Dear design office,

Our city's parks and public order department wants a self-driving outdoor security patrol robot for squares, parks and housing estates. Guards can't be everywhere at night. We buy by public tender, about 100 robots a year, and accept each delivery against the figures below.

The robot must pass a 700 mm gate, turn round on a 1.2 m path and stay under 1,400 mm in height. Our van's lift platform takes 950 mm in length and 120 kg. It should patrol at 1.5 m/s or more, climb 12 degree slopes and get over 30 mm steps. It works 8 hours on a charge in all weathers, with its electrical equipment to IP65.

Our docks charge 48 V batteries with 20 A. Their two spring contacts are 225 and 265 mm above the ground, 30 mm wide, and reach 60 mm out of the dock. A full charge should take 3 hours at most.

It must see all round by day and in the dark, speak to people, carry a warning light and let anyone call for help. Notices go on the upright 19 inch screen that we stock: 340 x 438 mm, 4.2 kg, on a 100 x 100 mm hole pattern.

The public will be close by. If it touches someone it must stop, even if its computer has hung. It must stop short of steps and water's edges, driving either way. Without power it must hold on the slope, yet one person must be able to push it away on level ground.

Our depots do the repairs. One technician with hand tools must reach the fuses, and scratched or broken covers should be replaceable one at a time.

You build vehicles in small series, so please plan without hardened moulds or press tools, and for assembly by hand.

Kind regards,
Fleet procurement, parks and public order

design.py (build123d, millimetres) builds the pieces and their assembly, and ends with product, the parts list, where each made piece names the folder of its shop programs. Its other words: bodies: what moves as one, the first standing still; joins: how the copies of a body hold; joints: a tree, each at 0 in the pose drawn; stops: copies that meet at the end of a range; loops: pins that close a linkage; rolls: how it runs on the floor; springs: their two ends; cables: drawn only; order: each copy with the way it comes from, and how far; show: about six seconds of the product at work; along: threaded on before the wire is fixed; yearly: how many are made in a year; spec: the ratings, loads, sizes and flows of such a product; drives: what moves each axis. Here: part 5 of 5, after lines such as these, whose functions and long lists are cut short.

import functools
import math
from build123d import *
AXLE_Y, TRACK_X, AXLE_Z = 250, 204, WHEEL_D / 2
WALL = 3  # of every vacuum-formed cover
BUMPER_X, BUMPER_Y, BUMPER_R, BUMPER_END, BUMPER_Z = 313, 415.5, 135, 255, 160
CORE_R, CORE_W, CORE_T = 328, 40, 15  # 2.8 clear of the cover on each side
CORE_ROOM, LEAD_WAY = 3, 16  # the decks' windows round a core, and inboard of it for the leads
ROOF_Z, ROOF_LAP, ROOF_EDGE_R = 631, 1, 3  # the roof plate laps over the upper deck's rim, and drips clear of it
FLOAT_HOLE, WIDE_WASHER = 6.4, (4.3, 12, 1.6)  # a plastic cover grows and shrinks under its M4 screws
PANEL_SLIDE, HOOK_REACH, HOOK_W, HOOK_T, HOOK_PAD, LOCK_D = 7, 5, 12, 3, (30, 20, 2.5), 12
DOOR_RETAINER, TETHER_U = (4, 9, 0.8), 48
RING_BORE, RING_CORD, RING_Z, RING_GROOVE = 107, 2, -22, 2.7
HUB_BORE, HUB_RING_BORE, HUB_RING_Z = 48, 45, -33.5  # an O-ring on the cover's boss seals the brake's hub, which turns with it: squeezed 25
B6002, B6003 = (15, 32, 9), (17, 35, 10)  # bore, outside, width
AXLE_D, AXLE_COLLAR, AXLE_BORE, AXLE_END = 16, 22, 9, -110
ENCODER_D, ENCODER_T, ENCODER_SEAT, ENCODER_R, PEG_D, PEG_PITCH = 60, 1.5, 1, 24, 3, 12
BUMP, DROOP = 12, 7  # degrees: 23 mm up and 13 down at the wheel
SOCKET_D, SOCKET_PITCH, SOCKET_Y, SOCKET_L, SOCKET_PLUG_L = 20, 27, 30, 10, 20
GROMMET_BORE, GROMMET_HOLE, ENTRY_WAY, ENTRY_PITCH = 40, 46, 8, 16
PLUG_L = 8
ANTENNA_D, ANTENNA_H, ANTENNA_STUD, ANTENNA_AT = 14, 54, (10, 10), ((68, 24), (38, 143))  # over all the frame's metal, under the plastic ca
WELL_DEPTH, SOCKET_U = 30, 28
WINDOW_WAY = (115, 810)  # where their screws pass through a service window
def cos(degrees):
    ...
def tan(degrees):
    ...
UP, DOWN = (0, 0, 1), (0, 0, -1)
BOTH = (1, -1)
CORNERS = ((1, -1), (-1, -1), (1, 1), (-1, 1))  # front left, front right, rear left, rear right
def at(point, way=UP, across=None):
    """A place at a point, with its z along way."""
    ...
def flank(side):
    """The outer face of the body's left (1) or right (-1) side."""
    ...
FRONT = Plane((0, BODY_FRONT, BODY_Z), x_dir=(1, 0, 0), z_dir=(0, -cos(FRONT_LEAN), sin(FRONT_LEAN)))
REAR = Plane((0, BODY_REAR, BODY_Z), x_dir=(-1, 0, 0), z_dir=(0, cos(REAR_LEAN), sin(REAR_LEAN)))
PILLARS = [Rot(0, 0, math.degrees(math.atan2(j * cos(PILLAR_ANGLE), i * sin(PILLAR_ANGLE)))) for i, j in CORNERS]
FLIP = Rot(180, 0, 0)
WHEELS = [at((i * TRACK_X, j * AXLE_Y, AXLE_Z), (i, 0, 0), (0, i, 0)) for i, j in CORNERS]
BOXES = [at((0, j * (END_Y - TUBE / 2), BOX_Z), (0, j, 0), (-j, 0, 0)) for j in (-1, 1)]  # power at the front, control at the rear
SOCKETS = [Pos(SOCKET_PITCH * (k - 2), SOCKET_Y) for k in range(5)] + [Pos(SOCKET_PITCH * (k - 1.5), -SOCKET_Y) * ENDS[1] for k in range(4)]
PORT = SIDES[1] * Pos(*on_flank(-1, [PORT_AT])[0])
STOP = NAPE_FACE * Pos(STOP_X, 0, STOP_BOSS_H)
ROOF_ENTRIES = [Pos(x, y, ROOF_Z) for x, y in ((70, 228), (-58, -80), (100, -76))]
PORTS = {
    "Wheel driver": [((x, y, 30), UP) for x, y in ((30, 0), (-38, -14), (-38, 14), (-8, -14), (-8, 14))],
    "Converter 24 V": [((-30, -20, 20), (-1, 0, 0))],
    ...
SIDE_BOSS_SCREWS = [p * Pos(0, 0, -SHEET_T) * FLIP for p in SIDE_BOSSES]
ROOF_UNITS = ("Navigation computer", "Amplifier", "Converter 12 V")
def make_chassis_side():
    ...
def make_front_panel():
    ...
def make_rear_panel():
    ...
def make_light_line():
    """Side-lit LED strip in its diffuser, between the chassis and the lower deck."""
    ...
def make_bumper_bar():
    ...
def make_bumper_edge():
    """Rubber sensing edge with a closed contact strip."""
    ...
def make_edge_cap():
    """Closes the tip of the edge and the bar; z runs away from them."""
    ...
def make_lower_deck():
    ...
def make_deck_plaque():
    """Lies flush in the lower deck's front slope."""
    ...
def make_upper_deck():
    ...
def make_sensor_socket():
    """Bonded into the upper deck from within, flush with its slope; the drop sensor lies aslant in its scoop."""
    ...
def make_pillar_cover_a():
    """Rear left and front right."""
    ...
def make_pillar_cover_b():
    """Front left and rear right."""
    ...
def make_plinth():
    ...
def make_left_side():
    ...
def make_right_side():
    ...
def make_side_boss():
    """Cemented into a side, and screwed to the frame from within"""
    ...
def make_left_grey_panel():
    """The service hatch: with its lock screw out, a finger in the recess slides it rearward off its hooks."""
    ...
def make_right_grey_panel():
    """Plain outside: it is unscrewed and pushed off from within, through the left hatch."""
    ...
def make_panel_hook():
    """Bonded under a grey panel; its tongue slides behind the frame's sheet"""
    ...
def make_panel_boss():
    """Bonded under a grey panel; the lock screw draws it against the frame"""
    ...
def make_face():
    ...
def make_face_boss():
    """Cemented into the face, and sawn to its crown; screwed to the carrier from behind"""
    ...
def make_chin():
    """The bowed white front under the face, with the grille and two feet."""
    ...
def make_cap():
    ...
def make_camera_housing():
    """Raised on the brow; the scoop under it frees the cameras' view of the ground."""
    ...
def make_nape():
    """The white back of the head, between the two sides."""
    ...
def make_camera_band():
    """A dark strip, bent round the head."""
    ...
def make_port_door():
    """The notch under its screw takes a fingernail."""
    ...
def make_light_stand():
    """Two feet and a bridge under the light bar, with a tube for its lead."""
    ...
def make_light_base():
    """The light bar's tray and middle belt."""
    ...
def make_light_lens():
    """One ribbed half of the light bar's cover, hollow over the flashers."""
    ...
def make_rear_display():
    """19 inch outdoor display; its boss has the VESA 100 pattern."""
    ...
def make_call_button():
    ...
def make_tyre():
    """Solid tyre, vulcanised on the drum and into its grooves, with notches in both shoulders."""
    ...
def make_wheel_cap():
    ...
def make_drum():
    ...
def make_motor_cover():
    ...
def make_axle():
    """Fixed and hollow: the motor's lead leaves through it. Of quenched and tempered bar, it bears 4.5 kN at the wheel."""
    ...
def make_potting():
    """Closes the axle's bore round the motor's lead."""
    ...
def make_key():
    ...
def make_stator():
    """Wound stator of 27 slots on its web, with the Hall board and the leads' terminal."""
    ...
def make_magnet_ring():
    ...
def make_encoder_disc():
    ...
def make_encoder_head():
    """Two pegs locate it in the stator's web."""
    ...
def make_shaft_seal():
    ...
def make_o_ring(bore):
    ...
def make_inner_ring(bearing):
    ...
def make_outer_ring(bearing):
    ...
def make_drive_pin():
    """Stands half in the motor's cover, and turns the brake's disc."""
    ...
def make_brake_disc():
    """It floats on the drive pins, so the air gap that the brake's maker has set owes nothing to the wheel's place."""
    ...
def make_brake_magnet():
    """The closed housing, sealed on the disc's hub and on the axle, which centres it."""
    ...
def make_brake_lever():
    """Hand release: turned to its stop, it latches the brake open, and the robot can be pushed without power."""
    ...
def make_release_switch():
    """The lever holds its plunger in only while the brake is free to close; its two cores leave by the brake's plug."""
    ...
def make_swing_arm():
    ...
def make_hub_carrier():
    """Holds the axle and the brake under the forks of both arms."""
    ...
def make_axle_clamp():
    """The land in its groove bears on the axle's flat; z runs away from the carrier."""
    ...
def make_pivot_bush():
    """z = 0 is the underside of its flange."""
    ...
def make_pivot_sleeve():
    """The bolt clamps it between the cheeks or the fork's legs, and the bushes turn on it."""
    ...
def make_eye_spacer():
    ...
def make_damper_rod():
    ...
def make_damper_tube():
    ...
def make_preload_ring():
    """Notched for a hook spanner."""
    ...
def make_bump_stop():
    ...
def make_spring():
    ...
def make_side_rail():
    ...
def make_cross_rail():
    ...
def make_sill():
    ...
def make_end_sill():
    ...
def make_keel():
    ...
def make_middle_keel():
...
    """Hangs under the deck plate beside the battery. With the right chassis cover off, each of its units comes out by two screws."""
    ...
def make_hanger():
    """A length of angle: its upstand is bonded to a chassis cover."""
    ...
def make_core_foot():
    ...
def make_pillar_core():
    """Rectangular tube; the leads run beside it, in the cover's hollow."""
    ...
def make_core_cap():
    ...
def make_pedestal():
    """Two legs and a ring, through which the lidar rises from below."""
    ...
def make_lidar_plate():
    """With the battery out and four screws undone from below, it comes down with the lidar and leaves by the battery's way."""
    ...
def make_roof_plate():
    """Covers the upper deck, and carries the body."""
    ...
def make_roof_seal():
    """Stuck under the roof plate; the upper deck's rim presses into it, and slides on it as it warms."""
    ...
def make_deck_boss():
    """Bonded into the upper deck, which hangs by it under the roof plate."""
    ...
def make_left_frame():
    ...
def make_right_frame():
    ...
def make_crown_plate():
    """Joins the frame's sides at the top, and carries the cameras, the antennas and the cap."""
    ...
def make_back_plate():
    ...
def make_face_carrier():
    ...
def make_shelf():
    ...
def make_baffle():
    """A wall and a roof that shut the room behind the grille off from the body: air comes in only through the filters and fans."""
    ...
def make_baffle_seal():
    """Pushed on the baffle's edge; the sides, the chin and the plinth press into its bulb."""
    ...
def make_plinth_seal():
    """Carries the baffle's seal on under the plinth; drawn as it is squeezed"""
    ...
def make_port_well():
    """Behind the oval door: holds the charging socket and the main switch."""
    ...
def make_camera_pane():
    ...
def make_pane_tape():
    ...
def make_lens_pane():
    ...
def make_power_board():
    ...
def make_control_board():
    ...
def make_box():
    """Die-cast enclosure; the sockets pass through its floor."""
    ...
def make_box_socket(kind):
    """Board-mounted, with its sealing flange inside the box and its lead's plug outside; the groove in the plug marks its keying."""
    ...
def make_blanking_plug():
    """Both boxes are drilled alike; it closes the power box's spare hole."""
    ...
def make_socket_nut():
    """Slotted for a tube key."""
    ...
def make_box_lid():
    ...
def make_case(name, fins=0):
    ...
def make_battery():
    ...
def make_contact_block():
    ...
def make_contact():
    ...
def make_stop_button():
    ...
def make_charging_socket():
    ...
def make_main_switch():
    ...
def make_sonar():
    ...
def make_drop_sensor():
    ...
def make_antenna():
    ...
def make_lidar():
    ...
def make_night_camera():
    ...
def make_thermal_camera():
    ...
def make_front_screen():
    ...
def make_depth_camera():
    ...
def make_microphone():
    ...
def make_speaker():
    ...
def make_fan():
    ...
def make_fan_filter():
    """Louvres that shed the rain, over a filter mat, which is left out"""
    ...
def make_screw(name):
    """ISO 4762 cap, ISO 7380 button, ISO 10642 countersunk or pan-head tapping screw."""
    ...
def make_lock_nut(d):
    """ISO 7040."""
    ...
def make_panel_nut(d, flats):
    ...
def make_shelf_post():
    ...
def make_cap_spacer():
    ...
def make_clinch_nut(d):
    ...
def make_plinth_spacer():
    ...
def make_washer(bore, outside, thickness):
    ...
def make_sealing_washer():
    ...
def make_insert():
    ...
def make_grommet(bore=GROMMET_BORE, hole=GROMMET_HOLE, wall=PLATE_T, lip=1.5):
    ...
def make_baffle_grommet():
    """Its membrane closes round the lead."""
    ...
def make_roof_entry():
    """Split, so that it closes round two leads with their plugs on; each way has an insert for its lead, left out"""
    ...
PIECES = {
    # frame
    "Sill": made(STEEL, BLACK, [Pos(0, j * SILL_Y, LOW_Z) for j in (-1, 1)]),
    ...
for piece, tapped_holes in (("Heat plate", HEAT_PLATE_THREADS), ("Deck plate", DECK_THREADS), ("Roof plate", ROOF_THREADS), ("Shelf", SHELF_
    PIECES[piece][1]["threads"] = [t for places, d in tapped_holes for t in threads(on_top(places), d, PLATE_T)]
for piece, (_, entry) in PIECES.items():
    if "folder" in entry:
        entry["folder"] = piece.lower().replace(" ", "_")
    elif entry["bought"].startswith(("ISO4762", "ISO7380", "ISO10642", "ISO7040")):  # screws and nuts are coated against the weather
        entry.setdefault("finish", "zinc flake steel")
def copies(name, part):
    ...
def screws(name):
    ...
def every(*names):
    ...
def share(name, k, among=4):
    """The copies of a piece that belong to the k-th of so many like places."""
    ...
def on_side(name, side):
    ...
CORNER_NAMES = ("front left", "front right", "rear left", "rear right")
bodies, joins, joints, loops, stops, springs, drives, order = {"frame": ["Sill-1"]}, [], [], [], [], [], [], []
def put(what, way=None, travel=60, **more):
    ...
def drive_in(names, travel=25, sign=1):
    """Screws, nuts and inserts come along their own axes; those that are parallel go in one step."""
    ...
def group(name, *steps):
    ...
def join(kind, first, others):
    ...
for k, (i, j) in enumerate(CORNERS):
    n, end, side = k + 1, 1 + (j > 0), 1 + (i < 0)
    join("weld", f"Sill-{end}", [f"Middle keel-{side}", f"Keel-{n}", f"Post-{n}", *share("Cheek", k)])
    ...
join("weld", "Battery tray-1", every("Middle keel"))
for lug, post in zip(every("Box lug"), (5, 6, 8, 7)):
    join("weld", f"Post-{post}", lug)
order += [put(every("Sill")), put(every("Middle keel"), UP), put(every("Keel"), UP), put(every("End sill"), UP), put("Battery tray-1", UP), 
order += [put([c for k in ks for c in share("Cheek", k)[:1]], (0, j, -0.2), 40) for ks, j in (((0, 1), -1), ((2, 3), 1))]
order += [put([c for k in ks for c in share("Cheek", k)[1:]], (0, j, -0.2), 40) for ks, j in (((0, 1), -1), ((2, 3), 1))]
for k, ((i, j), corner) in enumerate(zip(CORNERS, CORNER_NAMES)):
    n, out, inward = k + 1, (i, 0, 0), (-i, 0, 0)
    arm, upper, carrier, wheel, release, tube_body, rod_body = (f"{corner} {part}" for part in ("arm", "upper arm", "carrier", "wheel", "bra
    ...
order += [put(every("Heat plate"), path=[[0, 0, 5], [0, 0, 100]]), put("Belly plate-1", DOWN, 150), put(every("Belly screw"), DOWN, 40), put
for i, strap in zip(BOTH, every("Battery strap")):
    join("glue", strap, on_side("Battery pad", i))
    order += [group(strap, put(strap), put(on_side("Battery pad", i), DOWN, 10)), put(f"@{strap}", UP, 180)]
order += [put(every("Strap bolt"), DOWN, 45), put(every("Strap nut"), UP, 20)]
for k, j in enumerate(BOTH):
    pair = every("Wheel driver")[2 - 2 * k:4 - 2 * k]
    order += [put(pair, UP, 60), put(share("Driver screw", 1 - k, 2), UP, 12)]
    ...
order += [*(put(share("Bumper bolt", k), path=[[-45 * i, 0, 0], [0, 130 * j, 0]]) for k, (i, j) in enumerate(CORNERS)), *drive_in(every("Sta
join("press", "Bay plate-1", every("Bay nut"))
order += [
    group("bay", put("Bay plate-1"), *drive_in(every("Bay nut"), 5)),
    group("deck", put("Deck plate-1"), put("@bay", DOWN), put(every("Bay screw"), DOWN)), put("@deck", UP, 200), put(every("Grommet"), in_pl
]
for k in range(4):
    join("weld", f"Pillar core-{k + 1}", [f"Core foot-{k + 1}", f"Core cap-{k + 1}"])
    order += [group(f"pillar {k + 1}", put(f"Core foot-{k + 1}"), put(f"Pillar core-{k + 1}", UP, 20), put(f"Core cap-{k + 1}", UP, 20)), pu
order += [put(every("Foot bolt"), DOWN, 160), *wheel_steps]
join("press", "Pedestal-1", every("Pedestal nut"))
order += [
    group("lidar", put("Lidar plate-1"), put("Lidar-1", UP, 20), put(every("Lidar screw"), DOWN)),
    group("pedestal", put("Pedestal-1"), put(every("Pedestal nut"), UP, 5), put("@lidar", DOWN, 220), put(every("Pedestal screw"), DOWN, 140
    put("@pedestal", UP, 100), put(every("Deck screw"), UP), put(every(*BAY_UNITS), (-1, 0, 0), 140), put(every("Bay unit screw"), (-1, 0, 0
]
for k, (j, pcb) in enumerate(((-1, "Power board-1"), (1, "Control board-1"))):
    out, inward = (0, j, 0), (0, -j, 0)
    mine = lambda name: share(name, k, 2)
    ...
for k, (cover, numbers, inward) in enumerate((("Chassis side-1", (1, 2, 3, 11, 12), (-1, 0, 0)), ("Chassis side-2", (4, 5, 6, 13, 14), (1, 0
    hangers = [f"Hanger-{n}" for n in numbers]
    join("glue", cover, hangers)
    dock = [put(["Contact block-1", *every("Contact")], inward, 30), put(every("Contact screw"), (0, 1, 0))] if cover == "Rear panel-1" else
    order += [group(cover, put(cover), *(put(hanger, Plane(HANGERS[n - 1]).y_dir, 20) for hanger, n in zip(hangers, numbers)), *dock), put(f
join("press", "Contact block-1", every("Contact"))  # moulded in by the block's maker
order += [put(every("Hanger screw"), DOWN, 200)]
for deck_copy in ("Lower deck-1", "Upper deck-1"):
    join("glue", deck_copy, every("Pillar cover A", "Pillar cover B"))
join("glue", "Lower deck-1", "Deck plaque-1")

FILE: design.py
join("glue", "Lower deck-1", "Light line-1")  # adhesive tape
join("glue", "Upper deck-1", every("Deck boss", "Sonar", "Sensor socket"))
for holder, sensor in zip(every("Sensor socket"), every("Drop sensor")):
    join("glue", holder, sensor)
join("glue", "Roof plate-1", "Roof seal-1")
order += [
    group("upper deck", put("Upper deck-1"), put(every("Deck boss"), UP, 90), *drive_in(every("Sensor socket"), 20, -1), *drive_in(every("Sonar", "Drop sensor"), 40)),
    group("cage", put("Lower deck-1"), *drive_in(["Deck plaque-1"]), put("Light line-1", DOWN, 20), put(every("Pillar cover A", "Pillar cover B"), UP), put("@upper deck", UP, 100)),
    put("@cage", UP, 320),
    group("roof", put("Roof plate-1"), put("Sonar controller-1", DOWN), put(every("Controller screw"), DOWN), put("Roof seal-1", DOWN, 10), put(every("Roof entry"), in_place="opened")),
    put("@roof", UP), put(every("Core screw", "Boss screw"), UP),
]

# Upper body
for a, b in (*zip(("Left side-1", "Right side-1", "Nape-1"), every("Lens pane")), ("Left side-1", "Camera band-1"), ("Right side-1", "Camera band-1")):
    join("glue", a, b)  # adhesive tape
join("glue", "Right side-1", "Port well-1")
join("glue", "Face-1", every("Face boss"))
join("glue", "Port door-1", "Door retainer-1")
join("glue", "Roof plate-1", every("Plinth seal"))
join("glue", "Baffle-1", "Baffle seal-1")  # the butyl in its channel
join("press", "Baffle-1", every("Fan nut"))
for i, panel in zip(BOTH, every("Left grey panel", "Right grey panel")):
    join("glue", panel, on_side("Panel hook", i) + on_side("Panel boss", i))
for i, shell in zip(BOTH, every("Left side", "Right side")):
    join("glue", shell, on_side("Side boss", i))
join("glue", "Camera housing-1", ["Cap-1", "Pane tape-1"])
join("glue", "Pane tape-1", "Camera pane-1")
join("glue", "Light bar base-1", every("Red lens", "Blue lens"))  # the light bar comes closed and sealed from its maker
join("press", "Nape-1", every("Insert")[:2])  # melted in with a hot tip
join("press", "Port well-1", "Insert-3")  # melted in with a hot tip
join("press", "Panel boss-2", "Insert-4")  # melted in with a hot tip
for boss, insert in zip(every("Side boss"), every("Insert")[4:]):
    join("press", boss, insert)  # melted in with a hot tip
    order += [group(boss, put(boss), *drive_in([insert], 10))]
OUT = {i: tuple(flank(i).z_dir) for i in BOTH}
# The service door comes off once its captive screw is loose, and hangs on a cord
bodies["door screw"], bodies["port door"] = ["Door screw-1"], ["Port door-1", "Door retainer-1"]
door_screw = list(PIECES["Door screw"][0][0].position)
joints += [
    {"name": "door screw", "type": "screw", "on": "frame", "moves": "door screw", "at": door_screw, "axis": list(OUT[-1]), "pitch": 0.7, "range": [0, 12 * 360], "comes_out": True},
    {"name": "port door", "type": "slide", "on": "frame", "moves": "port door", "at": door_screw, "axis": list(OUT[-1]), "range": [0, 5], "comes_out": True, "after": {"door screw": 12 * 360}},
]
order += [
    put(every("Plinth spacer", "Plinth seal"), UP), put("Plinth-1", UP), put(every("Wide washer")[:4], UP), put(every("Plinth screw"), UP),
    put("Chin-1", UP, 170), put(every("Chin screw"), UP), put("Air sensor-1", UP), put(every("Roof screw")[:2], UP),
    group(
        "baffle", put("Baffle-1"), *drive_in(every("Fan nut"), 5), put("Baffle seal-1", in_place="opened"), put(every("Baffle grommet"), UP, 10),
        put(every("Fan filter", "Speaker"), (0, 1, 0)), put(every("Fan"), (0, 1, 0)), put(every("Fan screw"), (0, 1, 0)), put(every("Baffle screw"), (0, -1, 0)),
    ),
    put("@baffle", path=[[0, 16, 5], [0, 34, 0], [0, 0, 170]]), put(every(*ROOF_UNITS), UP), put(every("Roof screw")[2:], UP), put(every("Shelf post"), UP), put("Shelf-1", UP), put(every("Shelf screw"), UP),
    put(every("Video recorder", "Router", "Fuse block"), UP), put(every("Case screw"), UP),
]
for i, name in zip(BOTH, ("Left frame", "Right frame")):
    join("press", f"{name}-1", on_side("Clinch nut", i))
    order += [group(name, put(f"{name}-1"), *drive_in(on_side("Clinch nut", i), 5)), put(f"@{name}", path=[[0, 12, 20], [i * 120, 0, 0]])]
order += [
    put(every("Frame screw"), UP, 500),
    group("cameras", put("Crown plate-1"), put(every("Night camera", "Thermal camera", "Antenna"), UP), put(every("Camera screw", "Antenna nut"), DOWN)),
    put("@cameras", UP), put(every("Crown screw"), UP),
    put("Back plate-1", REAR.z_dir), *drive_in(every("Back screw")),
    group("nape", put("Nape-1"), put(every("Insert")[:2], DOWN, 10)), put("@nape", path=[[0, 6, 0], [0, 18, 18], [0, 60, 0]]),
    put("Rear display-1", REAR.z_dir), *drive_in(every("Display screw")),
    put(every("Nape screw"), path=[[0, 0, -60], [0, -300, 0]]), put(every("Cap spacer"), UP), put("Cap-1", UP, 140), put("Light stand-1", UP),
    group("light bar", put("Light bar base-1"), put(every("Red lens", "Blue lens"), UP)), put("@light bar", UP), put(every("Light screw"), path=[[0, 0, -185], [0, -300, 0]]),
    group("housing", put("Camera housing-1"), put("Pane tape-1", (0, -1, 0)), put("Camera pane-1", (0, -1, 0))), put("@housing", path=[[0, 0, 8], [0, -130, 0]]),
    group("carrier", put("Face carrier-1"), put(every("Front screen", "Depth camera", "Microphone"), FRONT.z_dir), *drive_in(every("Unit screw"))),
    put("@carrier", FRONT.z_dir), *drive_in(every("Carrier screw")),
    group("face", put("Face-1"), put(every("Face boss"), -FRONT.z_dir, 40)), put("@face", FRONT.z_dir),
    *(put(pair, path=[list(FRONT.z_dir * -reach), [300, 0, 0]]) for k, reach in enumerate((150, 215)) for pair in (every("Wide washer")[4 + 2 * k:6 + 2 * k], share("Face screw", k, 2))),
    group("port", put("Port well-1"), put("Insert-3", OUT[-1], 15), put(every("Charging socket", "Main switch"), OUT[-1]), *drive_in(every("Panel nut")[2:])),
    group("right side", put("Right side-1"), *(put(f"@{name}", -flank(-1).z_dir, 40) for name in ("port", *on_side("Side boss", -1))), *drive_in(["Call button-1", "Panel nut-2"], 35)),
    group("left side", put("Left side-1"), put("@Side boss-1", -flank(1).z_dir, 40)),
    put("@right side", OUT[-1], 90), put("@left side", OUT[1]), *drive_in(every("Side screw")),
]
# The bosses' screws go in through the service windows, and are tightened to 0.5 N m
for place, *pair in zip(SIDE_BOSS_SCREWS, every("Wide washer")[8:], every("Side boss screw")):
    x, y, z = place.position
    order += [put(copy, path=[list(Plane(place).z_dir * 20), [0, WINDOW_WAY[0] - y, WINDOW_WAY[1] - z], [x, 0, 0]]) for copy in pair]
order += [
    put("Camera band-1", path=[list(Plane(STOP).z_dir * 16), [0, 175, 0]]), *drive_in(every("Lens pane"), 10),
    *drive_in(["Stop button-1"], 40), put("Panel nut-1", path=[list(Plane(STOP).z_dir * -19), [0, 0, -180], [0, -14, 0], [150, 0, 0]]),
    group("door", put("Port door-1"), put("Door retainer-1", -flank(-1).z_dir, 10)), put("@door", OUT[-1]), put("Door screw-1", OUT[-1]),
]
for i, panel, lock in ((-1, "Right grey panel-1", put("Panel screw-1", path=[list(flank(-1).z_dir * -20), [0, 0, -90], [320, 0, 0]])), (1, "Left grey panel-1", put("Lock screw-1", OUT[1]))):
    inward = -flank(i).z_dir
    order += [
        group(panel, put(panel), put(on_side("Panel hook", i) + on_side("Panel boss", i), inward, 20), *([put("Insert-4", inward, 10)] if i < 0 else [])),
        put(f"@{panel}", path=[[0, PANEL_SLIDE, 0], list(inward * -40)]), lock,
    ]


# ======== Cables ========
BEND = 3.25  # radius, in diameters
POWER_BOX, CONTROL_BOX = BOXES


def along(place, *distances):
    return [(place * Pos(0, 0, z)).position for z in distances]


def lead(piece, copy, port, reach):
    """A plug's tip, and its cable's first corner so far beyond it."""
    return along(PIECES[piece][0][copy - 1] * at(*PORTS[piece][port]), PLUG_L, PLUG_L + reach)


def socket(box, number, reach):
    """The tip of the plug in a box's socket, and its cable's first corner so far beyond it."""
    return along(box * SOCKETS[number] * FLIP, SOCKET_L + SOCKET_PLUG_L, SOCKET_L + SOCKET_PLUG_L + reach)


def up_pillar(k, aside, low, high):
    """Up the hollow of a pillar's cover, inboard of the core and so far aside, between corners at two heights."""
    return [(PILLARS[k - 1] * Pos(CORE_R - CORE_W / 2 - LEAD_WAY / 2, aside, z)).position for z in (low, high)]


def through_roof(k, side, low, high):
    """Up one way of a roof entry, between corners at two heights."""
    return along(ROOF_ENTRIES[k - 1] * Pos(side * ENTRY_PITCH / 2, 0, -ROOF_Z), low, high)


def from_stator(k):
    """Through the hollow axle, and along the inside of the suspension."""
    (i, j), inside = CORNERS[k - 1], AXLE_END - 22
    return [(WHEELS[k - 1] * Pos(0, y, z)).position for y, z in ((20, -5), (0, -5), (0, inside))] + [Vector(i * (TRACK_X + inside), j * 155, AXLE_Z)]


def from_encoder(k):
    """From the encoder's head through the stator's web to its terminal."""
    return [(WHEELS[k - 1] * Pos(*p)).position for p in ((10, -21, 14.5), (ENCODER_R, 0, 14.5), (ENCODER_R, 0, -6), (7, 23, -6))]


def cable(d, *runs, body="frame", fast=0, finish="black rubber"):
    """A cable through corners, each rounded; the last run is given from its end. The first points, so many, move with the body."""
    corners = [Vector(p) for run in (*runs[:-1], runs[-1][::-1]) for p in (run if isinstance(run, list) else [run])]
    corners = [b for a, b in zip([None, *corners], corners) if a is None or (b - a).length > 1]
    ways = [(b - a).normalized() for a, b in zip(corners, corners[1:])]
    points = [(corners[0], ways[0])]
    for corner, come, go in zip(corners[1:], ways, ways[1:]):
        half = come.get_angle(go) / 2
        if half > 0.5:
            leg, rise = BEND * d * tan(half), BEND * d * (1 / cos(half) - 1)
            points += [(corner - come * leg, come), (corner + (go - come).normalized() * rise, (come + go).normalized()), (corner + go * leg, go)]
    points.append((corners[-1], ways[-1]))
    through = [[body if k < fast else "frame", [round(v, 2) for v in point], [round(v, 4) for v in way]] for k, (point, way) in enumerate(points)]
    return {"d": d, "finish": finish, "through": through}


# Rails. No fuse is larger than the pins and cores behind it bear; signal cores are 0.5 mm2, but for the motors'
#   48 V, 31 A: battery (own protection board, thermistor and 40 A fuse; switched on by the key switch), 2 x 6 mm2 and 50 A pins to the power board.
#       F1 30 A > 35 A pins > contactor > four wheel drivers (15 A each in the winding at the peak, limited to 25 A from the battery in all), 2 x 4 mm2 throughout.
#       Before the contactor closes, the power board fills the drivers through 47 ohms.
#       Dock contacts and charging socket (30 A), 54.6 V 20 A > an ideal diode each (1.2 W), so both are dead to the touch > F7 30 A > the battery's
#       own charge port, 2.5 mm2: 40 Ah in 2 h. No inlet reaches the 48 V rail, which is dead with the key off.
#       The controller sees the dock's voltage, and has charge current and state of charge from the battery by CAN.
#       On patrol it draws about 235 W, and 1.9 kWh last 8 h.
#   24 V, 5 A: converter behind F2 5 A. F4 4 A > control board, safety relay (0.15 A), contactor coil (0.13 A), four brakes (0.46 A each to open, then held
#       at half the voltage, 3 W each). F6 2 A > light line (0.5 A).
#   12 V, 30 A: converter in the body, behind F3 10 A; it limits its own current > 2 x 4 mm2 > fuse block, 15.5 A with all on > navigation computer (6 A with lidar,
#       range sensors, depth camera and light bar), video recorder (4 A with screen, microphone and five PoE cameras), rear display (2.5 A), amplifier (2 A),
#       router (0.5 A), air sensor (0.1 A), two fans (0.2 A each).
#   3.3 V, 0.5 A: on the control board, for its controller, CAN and RS-485. 5 V for the coil switches' gates comes from the stop loop.
# Drivers and inputs
#   Each hub motor, with its Hall sensors and encoder: its own wheel driver, by one lead (3 x 1.5 mm2 and 9 signal cores of 0.14 mm2) through the axle.
#   Wheel drivers: CAN, two safe-torque-off lines and two safe direction outputs on the control board's J8. Contactor: J2.
#   Brakes, each with its release switch: J3, J4, J6 and J9; they close when their current is off.
#   Safety relay, J1: palm button and stop button lie in series in both its channels, and each bumper has its own input with an end resistor.
#       Its enable chain runs through the charging socket's break contact and the four release switches: it can't drive on its lead, or with a lever latched.
#       Any of them drops the contactor, takes the drivers' torque off and sets the brakes, with no software between; a welded contactor bars the reset.
#       After a bump the relay mutes that one edge for 4 s, for travel away from it only, and the robot backs off by itself or by remote command.
#   Sonars and drop sensors: the sonar controller. Lidar, depth camera, light bar and the palm button's open contact: the navigation computer.
#   Cameras, microphone, screen and display: the video recorder. Speakers: the amplifier. Fans: the fuse block. Air sensor and four antennas: the router.
cables = [
    # Power
    cable(11, lead("Battery", 1, 0, 37), (210, -103, 190), (60, -100, 200), (-21, -130, 228), (-22, -215, 222), socket(POWER_BOX, 6, 14)),  # battery to power board, with the charge core, the key lines and CAN
    cable(8, socket(POWER_BOX, 1, 14), (-27, -205, 268), (-30, -140, 262), (-70, -100, 247), lead("Contactor", 1, 3, 30)),  # power board to contactor, with the precharge core
    cable(8, lead("Contactor", 1, 2, 30), (-75, -100, 221), lead("Wheel driver", 1, 2, 32)),  # contactor to front drivers
    cable(8, lead("Contactor", 1, 1, 94), (-70, 104, 251), lead("Wheel driver", 3, 1, 55)),  # contactor to rear drivers
    cable(8, lead("Wheel driver", 1, 1, 58), lead("Wheel driver", 2, 1, 63)),  # front driver to driver
    cable(8, lead("Wheel driver", 3, 2, 30), lead("Wheel driver", 4, 2, 30)),  # rear driver to driver
    cable(6, socket(POWER_BOX, 2, 24), (34, -250, 282), (34, -250, 340), (150, -150, 335), (150, 200, 322), up_pillar(3, 0, 325, 590), through_roof(1, 1, 590, 720), lead("Converter 12 V", 1, 0, 42)),  # 48 V up to the 12 V converter
    cable(6, socket(POWER_BOX, 4, 20), (54, -150, 252), (54, -128, 180), (20, -100, 180), lead("Converter 24 V", 1, 0, 27)),  # 24 V converter, in and out
    cable(8, lead("Converter 12 V", 1, 1, 137), (120, 205, 815), (120, 40, 815), lead("Fuse block", 1, 3, 30)),  # 12 V to the fuse block
    cable(7, socket(POWER_BOX, 0, 25), (-52, -255, 340), up_pillar(2, 0, 340, 590), through_roof(2, -1, 590, 678), lead("Charging socket", 1, 1, 53)),  # charging socket with its break contact, and main switch
    cable(4, lead("Charging socket", 1, 0, 14), lead("Main switch", 1, 0, 14)),  # loop to the main switch
    cable(7, socket(POWER_BOX, 5, 20), (-66, -215, 240), (-72, -150, 280), (-82, -90, 281), (-82, 90, 281), (-72, 150, 285), (-72, 200, 264), (-72, 292, 266), (-130, 292, 262), lead("Contact block", 1, 0, 57)),  # dock contacts
    cable(6, socket(POWER_BOX, 7, 14), (22, -235, 222), (24, -195, 232), (40, -140, 278), (70, -85, 281), (70, 85, 281), (16, 145, 276), (16, 235, 232), socket(CONTROL_BOX, 6, 14)),  # 24 V, the stop loop, CAN and the inlets' signals between the boards
    cable(4, socket(POWER_BOX, 8, 16), (42, -268, 230), (42, -266, 323), (150, -200, 322), lead("Light line", 1, 0, 60)),  # light line
    # Wheels and safety
    cable(6, from_stator(1), (72, -162, 212), lead("Wheel driver", 1, 0, 23), body="front left carrier", fast=7),  # front left motor
    cable(6, from_stator(2), (-72, -162, 212), lead("Wheel driver", 2, 0, 23), body="front right carrier", fast=7),  # front right motor
    cable(6, from_stator(3), (72, 162, 212), lead("Wheel driver", 3, 0, 23), body="rear left carrier", fast=7),  # rear left motor
    cable(6, from_stator(4), (-72, 162, 212), lead("Wheel driver", 4, 0, 23), body="rear right carrier", fast=7),  # rear right motor
    *(cable(2, from_encoder(k), body=f"{corner} carrier", fast=8) for k, corner in enumerate(CORNER_NAMES, 1)),  # encoders
    cable(4, lead("Brake magnet", 1, 0, 18), (168, -178, 170), (168, -135, 285), (84, -100, 290), (84, 90, 290), (10, 140, 290), (0, 200, 252), socket(CONTROL_BOX, 2, 30), body="front left carrier", fast=4),  # front left brake and its release switch
    cable(4, lead("Brake magnet", 2, 0, 18), (-168, -178, 170), (-168, -135, 285), (-95, -100, 291), (-95, 90, 291), (-30, 140, 291), (-27, 200, 252), socket(CONTROL_BOX, 3, 30), body="front right carrier", fast=4),  # front right brake and its release switch
    cable(4, lead("Brake magnet", 3, 0, 18), (168, 178, 170), (168, 125, 270), (70, 125, 270), (58, 235, 215), socket(CONTROL_BOX, 5, 12), body="rear left carrier", fast=4),  # rear left brake and its release switch
    cable(4, lead("Brake magnet", 4, 0, 18), (-168, 178, 170), (-168, 125, 270), (-60, 125, 270), (-50, 235, 232), socket(CONTROL_BOX, 8, 12), body="rear right carrier", fast=4),  # rear right brake and its release switch
    cable(5, socket(CONTROL_BOX, 7, 12), (-10, 250, 222), lead("Wheel driver", 4, 4, 33)),  # CAN, safe torque off and direction
    cable(5, lead("Wheel driver", 4, 3, 50), lead("Wheel driver", 3, 4, 50)),  # the same, rear
    cable(5, lead("Wheel driver", 3, 3, 92), (-68, 85, 281), (-68, -85, 281), lead("Wheel driver", 1, 4, 92)),  # the same, rear to front
    cable(5, lead("Wheel driver", 1, 3, 18), lead("Wheel driver", 2, 3, 18)),  # the same, front
    cable(5, socket(CONTROL_BOX, 1, 20), (27, 130, 252), (0, 94, 251), lead("Contactor", 1, 0, 84)),  # contactor's coil and mirror contact
    cable(7, socket(CONTROL_BOX, 0, 14), (48, 210, 255), (48, 140, 250), (48, 120, 185), (15, 100, 185), lead("Safety relay", 1, 2, 24)),  # safety relay
    cable(4, lead("Bumper edge", 1, 0, 95), (-62, 285, 168), (-60, 200, 172), (-60, 100, 165), lead("Safety relay", 1, 1, 24)),  # rear bumper
    cable(4, lead("Bumper edge", 2, 0, 95), (-62, -285, 168), (-60, -165, 172), (-62, -135, 201), (-85, -100, 201), lead("Safety relay", 1, 0, 100)),  # front bumper
    cable(5, lead("Safety relay", 1, 3, 24), (112, 100, 205), (112, 100, 345), (160, -60, 345), up_pillar(1, 5, 345, 575), through_roof(3, -1, 575, 700), (60, -90, 790), (-60, -90, 790), (-70, -40, 960), lead("Call button", 1, 1, 30)),  # both stop channels to the palm button
    cable(5, lead("Call button", 1, 2, 25), (60, 130, 1060), lead("Stop button", 1, 0, 16)),  # and on through the stop button, and back
    # Navigation
    cable(6, lead("Lidar", 1, 0, 72), (0, -70, 358), up_pillar(1, -4, 358, 590), through_roof(3, 1, 590, 700), (80, -30, 700), lead("Navigation computer", 1, 7, 22)),  # lidar
    cable(5, socket(CONTROL_BOX, 4, 22), (-52, 258, 340), up_pillar(4, 0, 340, 575), through_roof(1, -1, 575, 702), (-75, 190, 702), (-75, 19, 702), lead("Navigation computer", 1, 0, 18)),  # control board to computer
    cable(3, lead("Sonar", 1, 0, 14), lead("Sonar controller", 1, 2, 229)),  # front sonar
    cable(3, lead("Sonar", 2, 0, 6), lead("Sonar controller", 1, 8, 279)),  # rear sonar
    cable(3, lead("Sonar", 3, 0, 6), lead("Sonar controller", 1, 5, 239)),  # front right sonar
    cable(3, lead("Sonar", 4, 0, 6), lead("Sonar controller", 1, 0, 239)),  # front left sonar
    cable(3, lead("Sonar", 5, 0, 6), lead("Sonar controller", 1, 10, 279)),  # rear right sonar
    cable(3, lead("Sonar", 6, 0, 6), lead("Sonar controller", 1, 6, 279)),  # rear left sonar
    cable(3, lead("Drop sensor", 1, 0, 10), lead("Sonar controller", 1, 3, 150)),  # front right drop sensor
    cable(3, lead("Drop sensor", 2, 0, 10), lead("Sonar controller", 1, 1, 150)),  # front left drop sensor
    cable(3, lead("Drop sensor", 3, 0, 10), (18, 235, 595), lead("Sonar controller", 1, 7, 150)),  # rear left drop sensor
    cable(3, lead("Drop sensor", 4, 0, 10), (-18, 235, 595), lead("Sonar controller", 1, 9, 150)),  # rear right drop sensor
    cable(4, lead("Sonar controller", 1, 4, 32), (-27, -95, 584), through_roof(2, 1, 584, 656), lead("Navigation computer", 1, 2, 117)),  # sonar controller to computer
    cable(6, lead("Fuse block", 1, 1, 24), (52, -67, 809), lead("Navigation computer", 1, 6, 104)),  # 12 V to the computer
    cable(4, lead("Depth camera", 1, 0, 14), (0, -62, 667), lead("Navigation computer", 1, 3, 73)),  # depth camera
    cable(3, lead("Call button", 1, 0, 13), (-52, -61, 1035), lead("Navigation computer", 1, 1, 98)),  # call button
    cable(4, lead("Light bar base", 1, 0, 165), (10, -64, 1019), lead("Navigation computer", 1, 4, 101)),  # light bar
    cable(4, lead("Navigation computer", 1, 5, 101), (15, -64, 809), lead("Video recorder", 1, 3, 14)),  # computer to recorder
    # Video, sound and cooling
    cable(5, lead("Fuse block", 1, 6, 28), lead("Video recorder", 1, 4, 18)),  # 12 V to the recorder
    cable(4, lead("Night camera", 4, 0, 14), (32, 78, 1126), (15, 80, 913), lead("Video recorder", 1, 9, 118)),  # rear camera
    cable(4, lead("Night camera", 2, 0, 25), lead("Video recorder", 1, 10, 84)),  # left camera
    cable(4, lead("Night camera", 3, 0, 24), (-32, 82, 814), lead("Video recorder", 1, 7, 19)),  # right camera
    cable(4, lead("Night camera", 1, 0, 15), lead("Video recorder", 1, 6, 215)),  # front camera
    cable(4, lead("Thermal camera", 1, 0, 22), lead("Video recorder", 1, 11, 216)),  # thermal camera
    cable(5, lead("Video recorder", 1, 8, 44), lead("Rear display", 1, 1, 71)),  # video to the display
    cable(5, lead("Fuse block", 1, 7, 44), (7, 20, 829), lead("Rear display", 1, 0, 155)),  # 12 V to the display
    cable(5, lead("Front screen", 1, 0, 40), (-15, -74, 881), lead("Video recorder", 1, 2, 86)),  # front screen
    cable(3, lead("Microphone", 1, 0, 8), lead("Video recorder", 1, 0, 12)),  # microphone
    cable(4, lead("Video recorder", 1, 1, 14), lead("Router", 1, 0, 26)),  # network to the router
    cable(4, lead("Fuse block", 1, 4, 14), (-39, 20, 799), lead("Router", 1, 1, 16)),  # 12 V to the router
    cable(3, lead("Antenna", 1, 0, 60), lead("Router", 1, 3, 90)),  # coax, front left
    cable(3, lead("Antenna", 2, 0, 60), lead("Router", 1, 4, 140)),  # coax, front right
    cable(3, lead("Antenna", 3, 0, 60), lead("Router", 1, 5, 60)),  # coax, rear left
    cable(3, lead("Antenna", 4, 0, 60), lead("Router", 1, 6, 120)),  # coax, rear right
    cable(3, lead("Video recorder", 1, 5, 11), (75, -71, 806), lead("Amplifier", 1, 3, 141)),  # sound to the amplifier
    cable(4, lead("Fuse block", 1, 5, 17), (33, -71, 802), lead("Amplifier", 1, 2, 137)),  # 12 V to the amplifier
    cable(3, lead("Amplifier", 1, 1, 12), lead("Speaker", 1, 0, 32)),  # left speaker
    cable(3, lead("Amplifier", 1, 0, 12), lead("Speaker", 2, 0, 32)),  # right speaker
    cable(3, lead("Air sensor", 1, 0, 81), (-12, 17, 795), lead("Router", 1, 2, 12)),  # air sensor to the router
    cable(3, lead("Fuse block", 1, 8, 31), (54, -120, 816), lead("Air sensor", 1, 1, 81)),  # 12 V to the air sensor
    cable(3, lead("Fuse block", 1, 2, 21), (35, -16, 806), lead("Fan", 1, 0, 96)),  # left fan
    cable(3, lead("Fuse block", 1, 0, 17), (-35, -16, 802), lead("Fan", 2, 0, 92)),  # right fan
    cable(1.5, [(PORT * Pos(*p)).position for p in ((-TETHER_U, 0, -WALL), (-TETHER_U, 0, -10), (0, 18, -10), (TETHER_U, 0, -10))], along(PORT * Pos(TETHER_U, 0), -WELL_DEPTH - WALL), body="port door", fast=4),  # the door's cord: stuck to the door, and knotted behind the well
]


if __name__ == "__main__":
    assembly = Compound(children=[
        *copies("Sill", make_sill()),  # Sill
        *copies("Middle keel", make_middle_keel()),  # Middle keel
        *copies("Keel", make_keel()),  # Keel
        *copies("End sill", make_end_sill()),  # End sill
        *copies("Post", make_post()),  # Post
        *copies("Side rail", make_side_rail()),  # Side rail
        *copies("Cross rail", make_cross_rail()),  # Cross rail
        *copies("Crush sleeve", make_crush_sleeve()),  # Crush sleeve
        *copies("Cheek", make_cheek()),  # Cheek
        *copies("Box lug", make_box_lug()),  # Box lug
        *copies("Battery tray", make_battery_tray()),  # Battery tray
        *copies("Battery strap", make_battery_strap()),  # Battery strap
        *copies("Battery pad", make_battery_pad()),  # Battery pad
        *copies("Belly plate", make_belly_plate()),  # Belly plate
        *copies("Heat plate", make_heat_plate()),  # Heat plate
        *copies("Deck plate", make_deck_plate()),  # Deck plate
        *copies("Bay plate", make_bay_plate()),  # Bay plate
        *copies("Bumper bar", make_bumper_bar()),  # Bumper bar

        *copies("Bumper bracket", make_bumper_bracket()),  # Bumper bracket
        *copies("Bumper stay", make_bumper_stay()),  # Bumper stay
        *copies("Bumper edge", make_bumper_edge()),  # Bumper edge
        *copies("Edge cap", make_edge_cap()),  # Edge cap
        *copies("Swing arm", make_swing_arm()),  # Swing arm
        *copies("Hub carrier", make_hub_carrier()),  # Hub carrier
        *copies("Axle clamp", make_axle_clamp()),  # Axle clamp
        *copies("Pivot sleeve", make_pivot_sleeve()),  # Pivot sleeve
        *copies("Pivot bush", make_pivot_bush()),  # Pivot bush
        *copies("Eye spacer", make_eye_spacer()),  # Eye spacer
        *copies("Damper tube", make_damper_tube()),  # Damper tube
        *copies("Damper rod", make_damper_rod()),  # Damper rod
        *copies("Bump stop", make_bump_stop()),  # Bump stop
        *copies("Preload ring", make_preload_ring()),  # Preload ring
        *copies("Spring", make_spring()),  # Spring
        *copies("Axle", make_axle()),  # Axle
        *copies("Key", make_key()),  # Key
        *copies("Potting", make_potting()),  # Potting
        *copies("Stator", make_stator()),  # Stator
        *copies("Magnet ring", make_magnet_ring()),  # Magnet ring
        *copies("Encoder head", make_encoder_head()),  # Encoder head
        *copies("Encoder disc", make_encoder_disc()),  # Encoder disc
        *copies("Drum", make_drum()),  # Drum
        *copies("Motor cover", make_motor_cover()),  # Motor cover
        *copies("Drum bearing outer", make_outer_ring(B6002)),  # Drum bearing outer
        *copies("Drum bearing inner", make_inner_ring(B6002)),  # Drum bearing inner
        *copies("Cover bearing outer", make_outer_ring(B6003)),  # Cover bearing outer
        *copies("Cover bearing inner", make_inner_ring(B6003)),  # Cover bearing inner
        *copies("Shaft seal", make_shaft_seal()),  # Shaft seal
        *copies("Cover ring", make_o_ring(RING_BORE)),  # Cover ring
        *copies("Hub ring", make_o_ring(HUB_RING_BORE)),  # Hub ring
        *copies("Tyre", make_tyre()),  # Tyre
        *copies("Wheel cap", make_wheel_cap()),  # Wheel cap
        *copies("Drive pin", make_drive_pin()),  # Drive pin
        *copies("Brake disc", make_brake_disc()),  # Brake disc
        *copies("Brake magnet", make_brake_magnet()),  # Brake magnet
        *copies("Brake lever", make_brake_lever()),  # Brake lever
        *copies("Release switch", make_release_switch()),  # Release switch
        *copies("Chassis side", make_chassis_side()),  # Chassis side
        *copies("Front panel", make_front_panel()),  # Front panel
        *copies("Rear panel", make_rear_panel()),  # Rear panel
        *copies("Hanger", make_hanger()),  # Hanger
        *copies("Light line", make_light_line()),  # Light line
        *copies("Contact block", make_contact_block()),  # Contact block
        *copies("Contact", make_contact()),  # Contact
        *copies("Battery", make_battery()),  # Battery
        *copies("Wheel driver", make_case("Wheel driver")),  # Wheel driver
        *copies("Converter 24 V", make_case("Converter 24 V")),  # Converter 24 V
        *copies("Converter 12 V", make_case("Converter 12 V")),  # Converter 12 V
        *copies("Contactor", make_case("Contactor")),  # Contactor
        *copies("Safety relay", make_case("Safety relay")),  # Safety relay
        *copies("Box", make_box()),  # Box
        *copies("Box lid", make_box_lid()),  # Box lid
        *copies("Power board", make_power_board()),  # Power board
        *copies("Control board", make_control_board()),  # Control board
        *copies("Inlet socket", make_box_socket("Inlet socket")),  # Inlet socket
        *copies("Traction socket", make_box_socket("Traction socket")),  # Traction socket
        *copies("Body socket", make_box_socket("Body socket")),  # Body socket
        *copies("Converter socket", make_box_socket("Converter socket")),  # Converter socket
        *copies("Dock socket", make_box_socket("Dock socket")),  # Dock socket
        *copies("Battery socket", make_box_socket("Battery socket")),  # Battery socket
        *copies("Link socket", make_box_socket("Link socket")),  # Link socket
        *copies("Light socket", make_box_socket("Light socket")),  # Light socket
        *copies("Relay socket", make_box_socket("Relay socket")),  # Relay socket
        *copies("Coil socket", make_box_socket("Coil socket")),  # Coil socket
        *copies("Brake socket", make_box_socket("Brake socket")),  # Brake socket
        *copies("Driver socket", make_box_socket("Driver socket")),  # Driver socket
        *copies("Data socket", make_box_socket("Data socket")),  # Data socket
        *copies("Blanking plug", make_blanking_plug()),  # Blanking plug
        *copies("Socket nut", make_socket_nut()),  # Socket nut
        *copies("Grommet", make_grommet()),  # Grommet
        *copies("Core foot", make_core_foot()),  # Core foot
        *copies("Pillar core", make_pillar_core()),  # Pillar core
        *copies("Core cap", make_core_cap()),  # Core cap
        *copies("Pedestal", make_pedestal()),  # Pedestal
        *copies("Lidar plate", make_lidar_plate()),  # Lidar plate
        *copies("Lidar", make_lidar()),  # Lidar
        *copies("Lower deck", make_lower_deck()),  # Lower deck
        *copies("Deck plaque", make_deck_plaque()),  # Deck plaque
        *copies("Upper deck", make_upper_deck()),  # Upper deck
        *copies("Pillar cover A", make_pillar_cover_a()),  # Pillar cover A
        *copies("Pillar cover B", make_pillar_cover_b()),  # Pillar cover B
        *copies("Deck boss", make_deck_boss()),  # Deck boss
        *copies("Roof plate", make_roof_plate()),  # Roof plate
        *copies("Roof seal", make_roof_seal()),  # Roof seal
        *copies("Roof entry", make_roof_entry()),  # Roof entry
        *copies("Sonar", make_sonar()),  # Sonar
        *copies("Sensor socket", make_sensor_socket()),  # Sensor socket
        *copies("Drop sensor", make_drop_sensor()),  # Drop sensor
        *copies("Sonar controller", make_case("Sonar controller")),  # Sonar controller
        *copies("Stop button", make_stop_button()),  # Stop button
        *copies("Plinth", make_plinth()),  # Plinth
        *copies("Plinth spacer", make_plinth_spacer()),  # Plinth spacer
        *copies("Left frame", make_left_frame()),  # Left frame
        *copies("Right frame", make_right_frame()),  # Right frame
        *copies("Crown plate", make_crown_plate()),  # Crown plate
        *copies("Back plate", make_back_plate()),  # Back plate
        *copies("Face carrier", make_face_carrier()),  # Face carrier
        *copies("Shelf", make_shelf()),  # Shelf
        *copies("Shelf post", make_shelf_post()),  # Shelf post
        *copies("Baffle", make_baffle()),  # Baffle
        *copies("Baffle seal", make_baffle_seal()),  # Baffle seal
        *copies("Plinth seal", make_plinth_seal()),  # Plinth seal
        *copies("Baffle grommet", make_baffle_grommet()),  # Baffle grommet
        *copies("Left side", make_left_side()),  # Left side
        *copies("Right side", make_right_side()),  # Right side
        *copies("Left grey panel", make_left_grey_panel()),  # Left grey panel
        *copies("Right grey panel", make_right_grey_panel()),  # Right grey panel
        *copies("Panel hook", make_panel_hook()),  # Panel hook
        *copies("Panel boss", make_panel_boss()),  # Panel boss
        *copies("Chin", make_chin()),  # Chin
        *copies("Nape", make_nape()),  # Nape
        *copies("Face", make_face()),  # Face
        *copies("Face boss", make_face_boss()),  # Face boss
        *copies("Cap", make_cap()),  # Cap
        *copies("Cap spacer", make_cap_spacer()),  # Cap spacer
        *copies("Camera housing", make_camera_housing()),  # Camera housing
        *copies("Camera band", make_camera_band()),  # Camera band
        *copies("Camera pane", make_camera_pane()),  # Camera pane
        *copies("Pane tape", make_pane_tape()),  # Pane tape
        *copies("Lens pane", make_lens_pane()),  # Lens pane
        *copies("Port well", make_port_well()),  # Port well
        *copies("Port door", make_port_door()),  # Port door
        *copies("Light stand", make_light_stand()),  # Light stand
        *copies("Side boss", make_side_boss()),  # Side boss
        *copies("Light bar base", make_light_base()),  # Light bar base
        *copies("Red lens", make_light_lens()),  # Red lens
        *copies("Blue lens", make_light_lens()),  # Blue lens
        *copies("Rear display", make_rear_display()),  # Rear display
        *copies("Front screen", make_front_screen()),  # Front screen
        *copies("Depth camera", make_depth_camera()),  # Depth camera
        *copies("Microphone", make_microphone()),  # Microphone
        *copies("Night camera", make_night_camera()),  # Night camera
        *copies("Thermal camera", make_thermal_camera()),  # Thermal camera
        *copies("Call button", make_call_button()),  # Call button
        *copies("Charging socket", make_charging_socket()),  # Charging socket
        *copies("Main switch", make_main_switch()),  # Main switch
        *copies("Speaker", make_speaker()),  # Speaker
        *copies("Fan", make_fan()),  # Fan
        *copies("Fan filter", make_fan_filter()),  # Fan filter
        *copies("Navigation computer", make_case("Navigation computer", fins=14)),  # Navigation computer
        *copies("Video recorder", make_case("Video recorder")),  # Video recorder
        *copies("Router", make_case("Router")),  # Router
        *copies("Antenna", make_antenna()),  # Antenna
        *copies("Amplifier", make_case("Amplifier")),  # Amplifier
        *copies("Air sensor", make_case("Air sensor")),  # Air sensor
        *copies("Fuse block", make_case("Fuse block")),  # Fuse block
        *screws("Cover screw"),  # Cover screw
        *screws("Brake screw"),  # Brake screw
        *screws("Clamp screw"),  # Clamp screw
        *screws("Pivot bolt"),  # Pivot bolt
        *copies("Pivot nut", make_lock_nut(10)),  # Pivot nut
        *screws("Fork bolt"),  # Fork bolt
        *copies("Fork nut", make_lock_nut(10)),  # Fork nut
        *screws("Top bolt"),  # Top bolt
        *copies("Top nut", make_lock_nut(8)),  # Top nut
        *screws("Eye bolt"),  # Eye bolt
        *copies("Eye nut", make_lock_nut(8)),  # Eye nut
        *screws("Belly screw"),  # Belly screw
        *screws("Strap bolt"),  # Strap bolt
        *copies("Strap nut", make_lock_nut(6)),  # Strap nut
        *screws("Bumper bolt"),  # Bumper bolt
        *copies("Bumper nut", make_lock_nut(6)),  # Bumper nut
        *screws("Stay bolt"),  # Stay bolt
        *copies("Stay nut", make_lock_nut(6)),  # Stay nut
        *screws("Foot bolt"),  # Foot bolt
        *screws("Driver screw"),  # Driver screw
        *screws("Deck screw"),  # Deck screw
        *screws("Bay screw"),  # Bay screw
        *screws("Bay unit screw"),  # Bay unit screw
        *copies("Bay nut", make_clinch_nut(4)),  # Bay nut
        *copies("Sealing washer", make_sealing_washer()),  # Sealing washer
        *screws("Box screw"),  # Box screw
        *screws("Lid screw"),  # Lid screw
        *screws("Hanger screw"),  # Hanger screw
        *screws("Contact screw"),  # Contact screw
        *screws("Lidar screw"),  # Lidar screw
        *screws("Pedestal screw"),  # Pedestal screw
        *copies("Pedestal nut", make_clinch_nut(4)),  # Pedestal nut
        *screws("Core screw"),  # Core screw
        *screws("Boss screw"),  # Boss screw
        *screws("Controller screw"),  # Controller screw
        *screws("Roof screw"),  # Roof screw
        *screws("Shelf screw"),  # Shelf screw
        *screws("Case screw"),  # Case screw
        *screws("Baffle screw"),  # Baffle screw
        *screws("Fan screw"),  # Fan screw
        *copies("Fan nut", make_clinch_nut(3)),  # Fan nut
        *screws("Frame screw"),  # Frame screw
        *screws("Crown screw"),  # Crown screw
        *screws("Back screw"),  # Back screw
        *screws("Carrier screw"),  # Carrier screw
        *screws("Side screw"),  # Side screw
        *copies("Lock screw", make_screw("ISO7380 M4x16")),  # Lock screw
        *screws("Panel screw"),  # Panel screw
        *copies("Wide washer", make_washer(*WIDE_WASHER)),  # Wide washer
        *screws("Plinth screw"),  # Plinth screw
        *screws("Face screw"),  # Face screw
        *screws("Side boss screw"),  # Side boss screw
        *copies("Clinch nut", make_clinch_nut(4)),  # Clinch nut
        *screws("Camera screw"),  # Camera screw
        *screws("Unit screw"),  # Unit screw
        *screws("Display screw"),  # Display screw
        *screws("Chin screw"),  # Chin screw
        *screws("Nape screw"),  # Nape screw
        *screws("Light screw"),  # Light screw
        *screws("Door screw"),  # Door screw
        *copies("Door retainer", make_washer(*DOOR_RETAINER)),  # Door retainer
        *copies("Insert", make_insert()),  # Insert
        *copies("Panel nut", make_panel_nut(22, 26)),  # Panel nut
        *copies("Antenna nut", make_panel_nut(ANTENNA_STUD[0], 13)),  # Antenna nut
    ])

product = {
    "name": "Outdoor security patrol robot",
    "yearly": 100,
    "pieces": {name: entry for name, (_, entry) in PIECES.items()},
    "bodies": bodies,
    "joins": joins,
    "joints": joints,
    "loops": loops,
    "stops": stops,
    "springs": springs,
    "drives": drives,
    "rolls": {"along": [0, -1, 0], "wheels": [[f"{corner} wheel", f"Tyre-{k + 1}"] for k, corner in enumerate(CORNER_NAMES)]},
    "cables": cables,
    "order": order,
    "show": [
        {"move": {"roll": 600}, "seconds": 2},
        {"light": True, "seconds": 0.5},
        {"move": {"front left suspension": BUMP, "front right suspension": BUMP}, "seconds": 0.6},
        {"move": {"front left suspension": 0, "front right suspension": 0, "rear left suspension": BUMP, "rear right suspension": BUMP}, "seconds": 0.6},
        {"move": {"rear left suspension": 0, "rear right suspension": 0}, "seconds": 0.5},
        {"move": {"roll": 0}, "seconds": 2},
    ],
    # Each electric unit, box and plug is sealed by itself; the covers are a rain screen that is vented and drains below
    "spec": {"size": [2 * BUMPER_X, 2 * BUMPER_Y, 1230], "grams": 100000, "volts": 48, "ip": 65, "run_hours": 8},
}
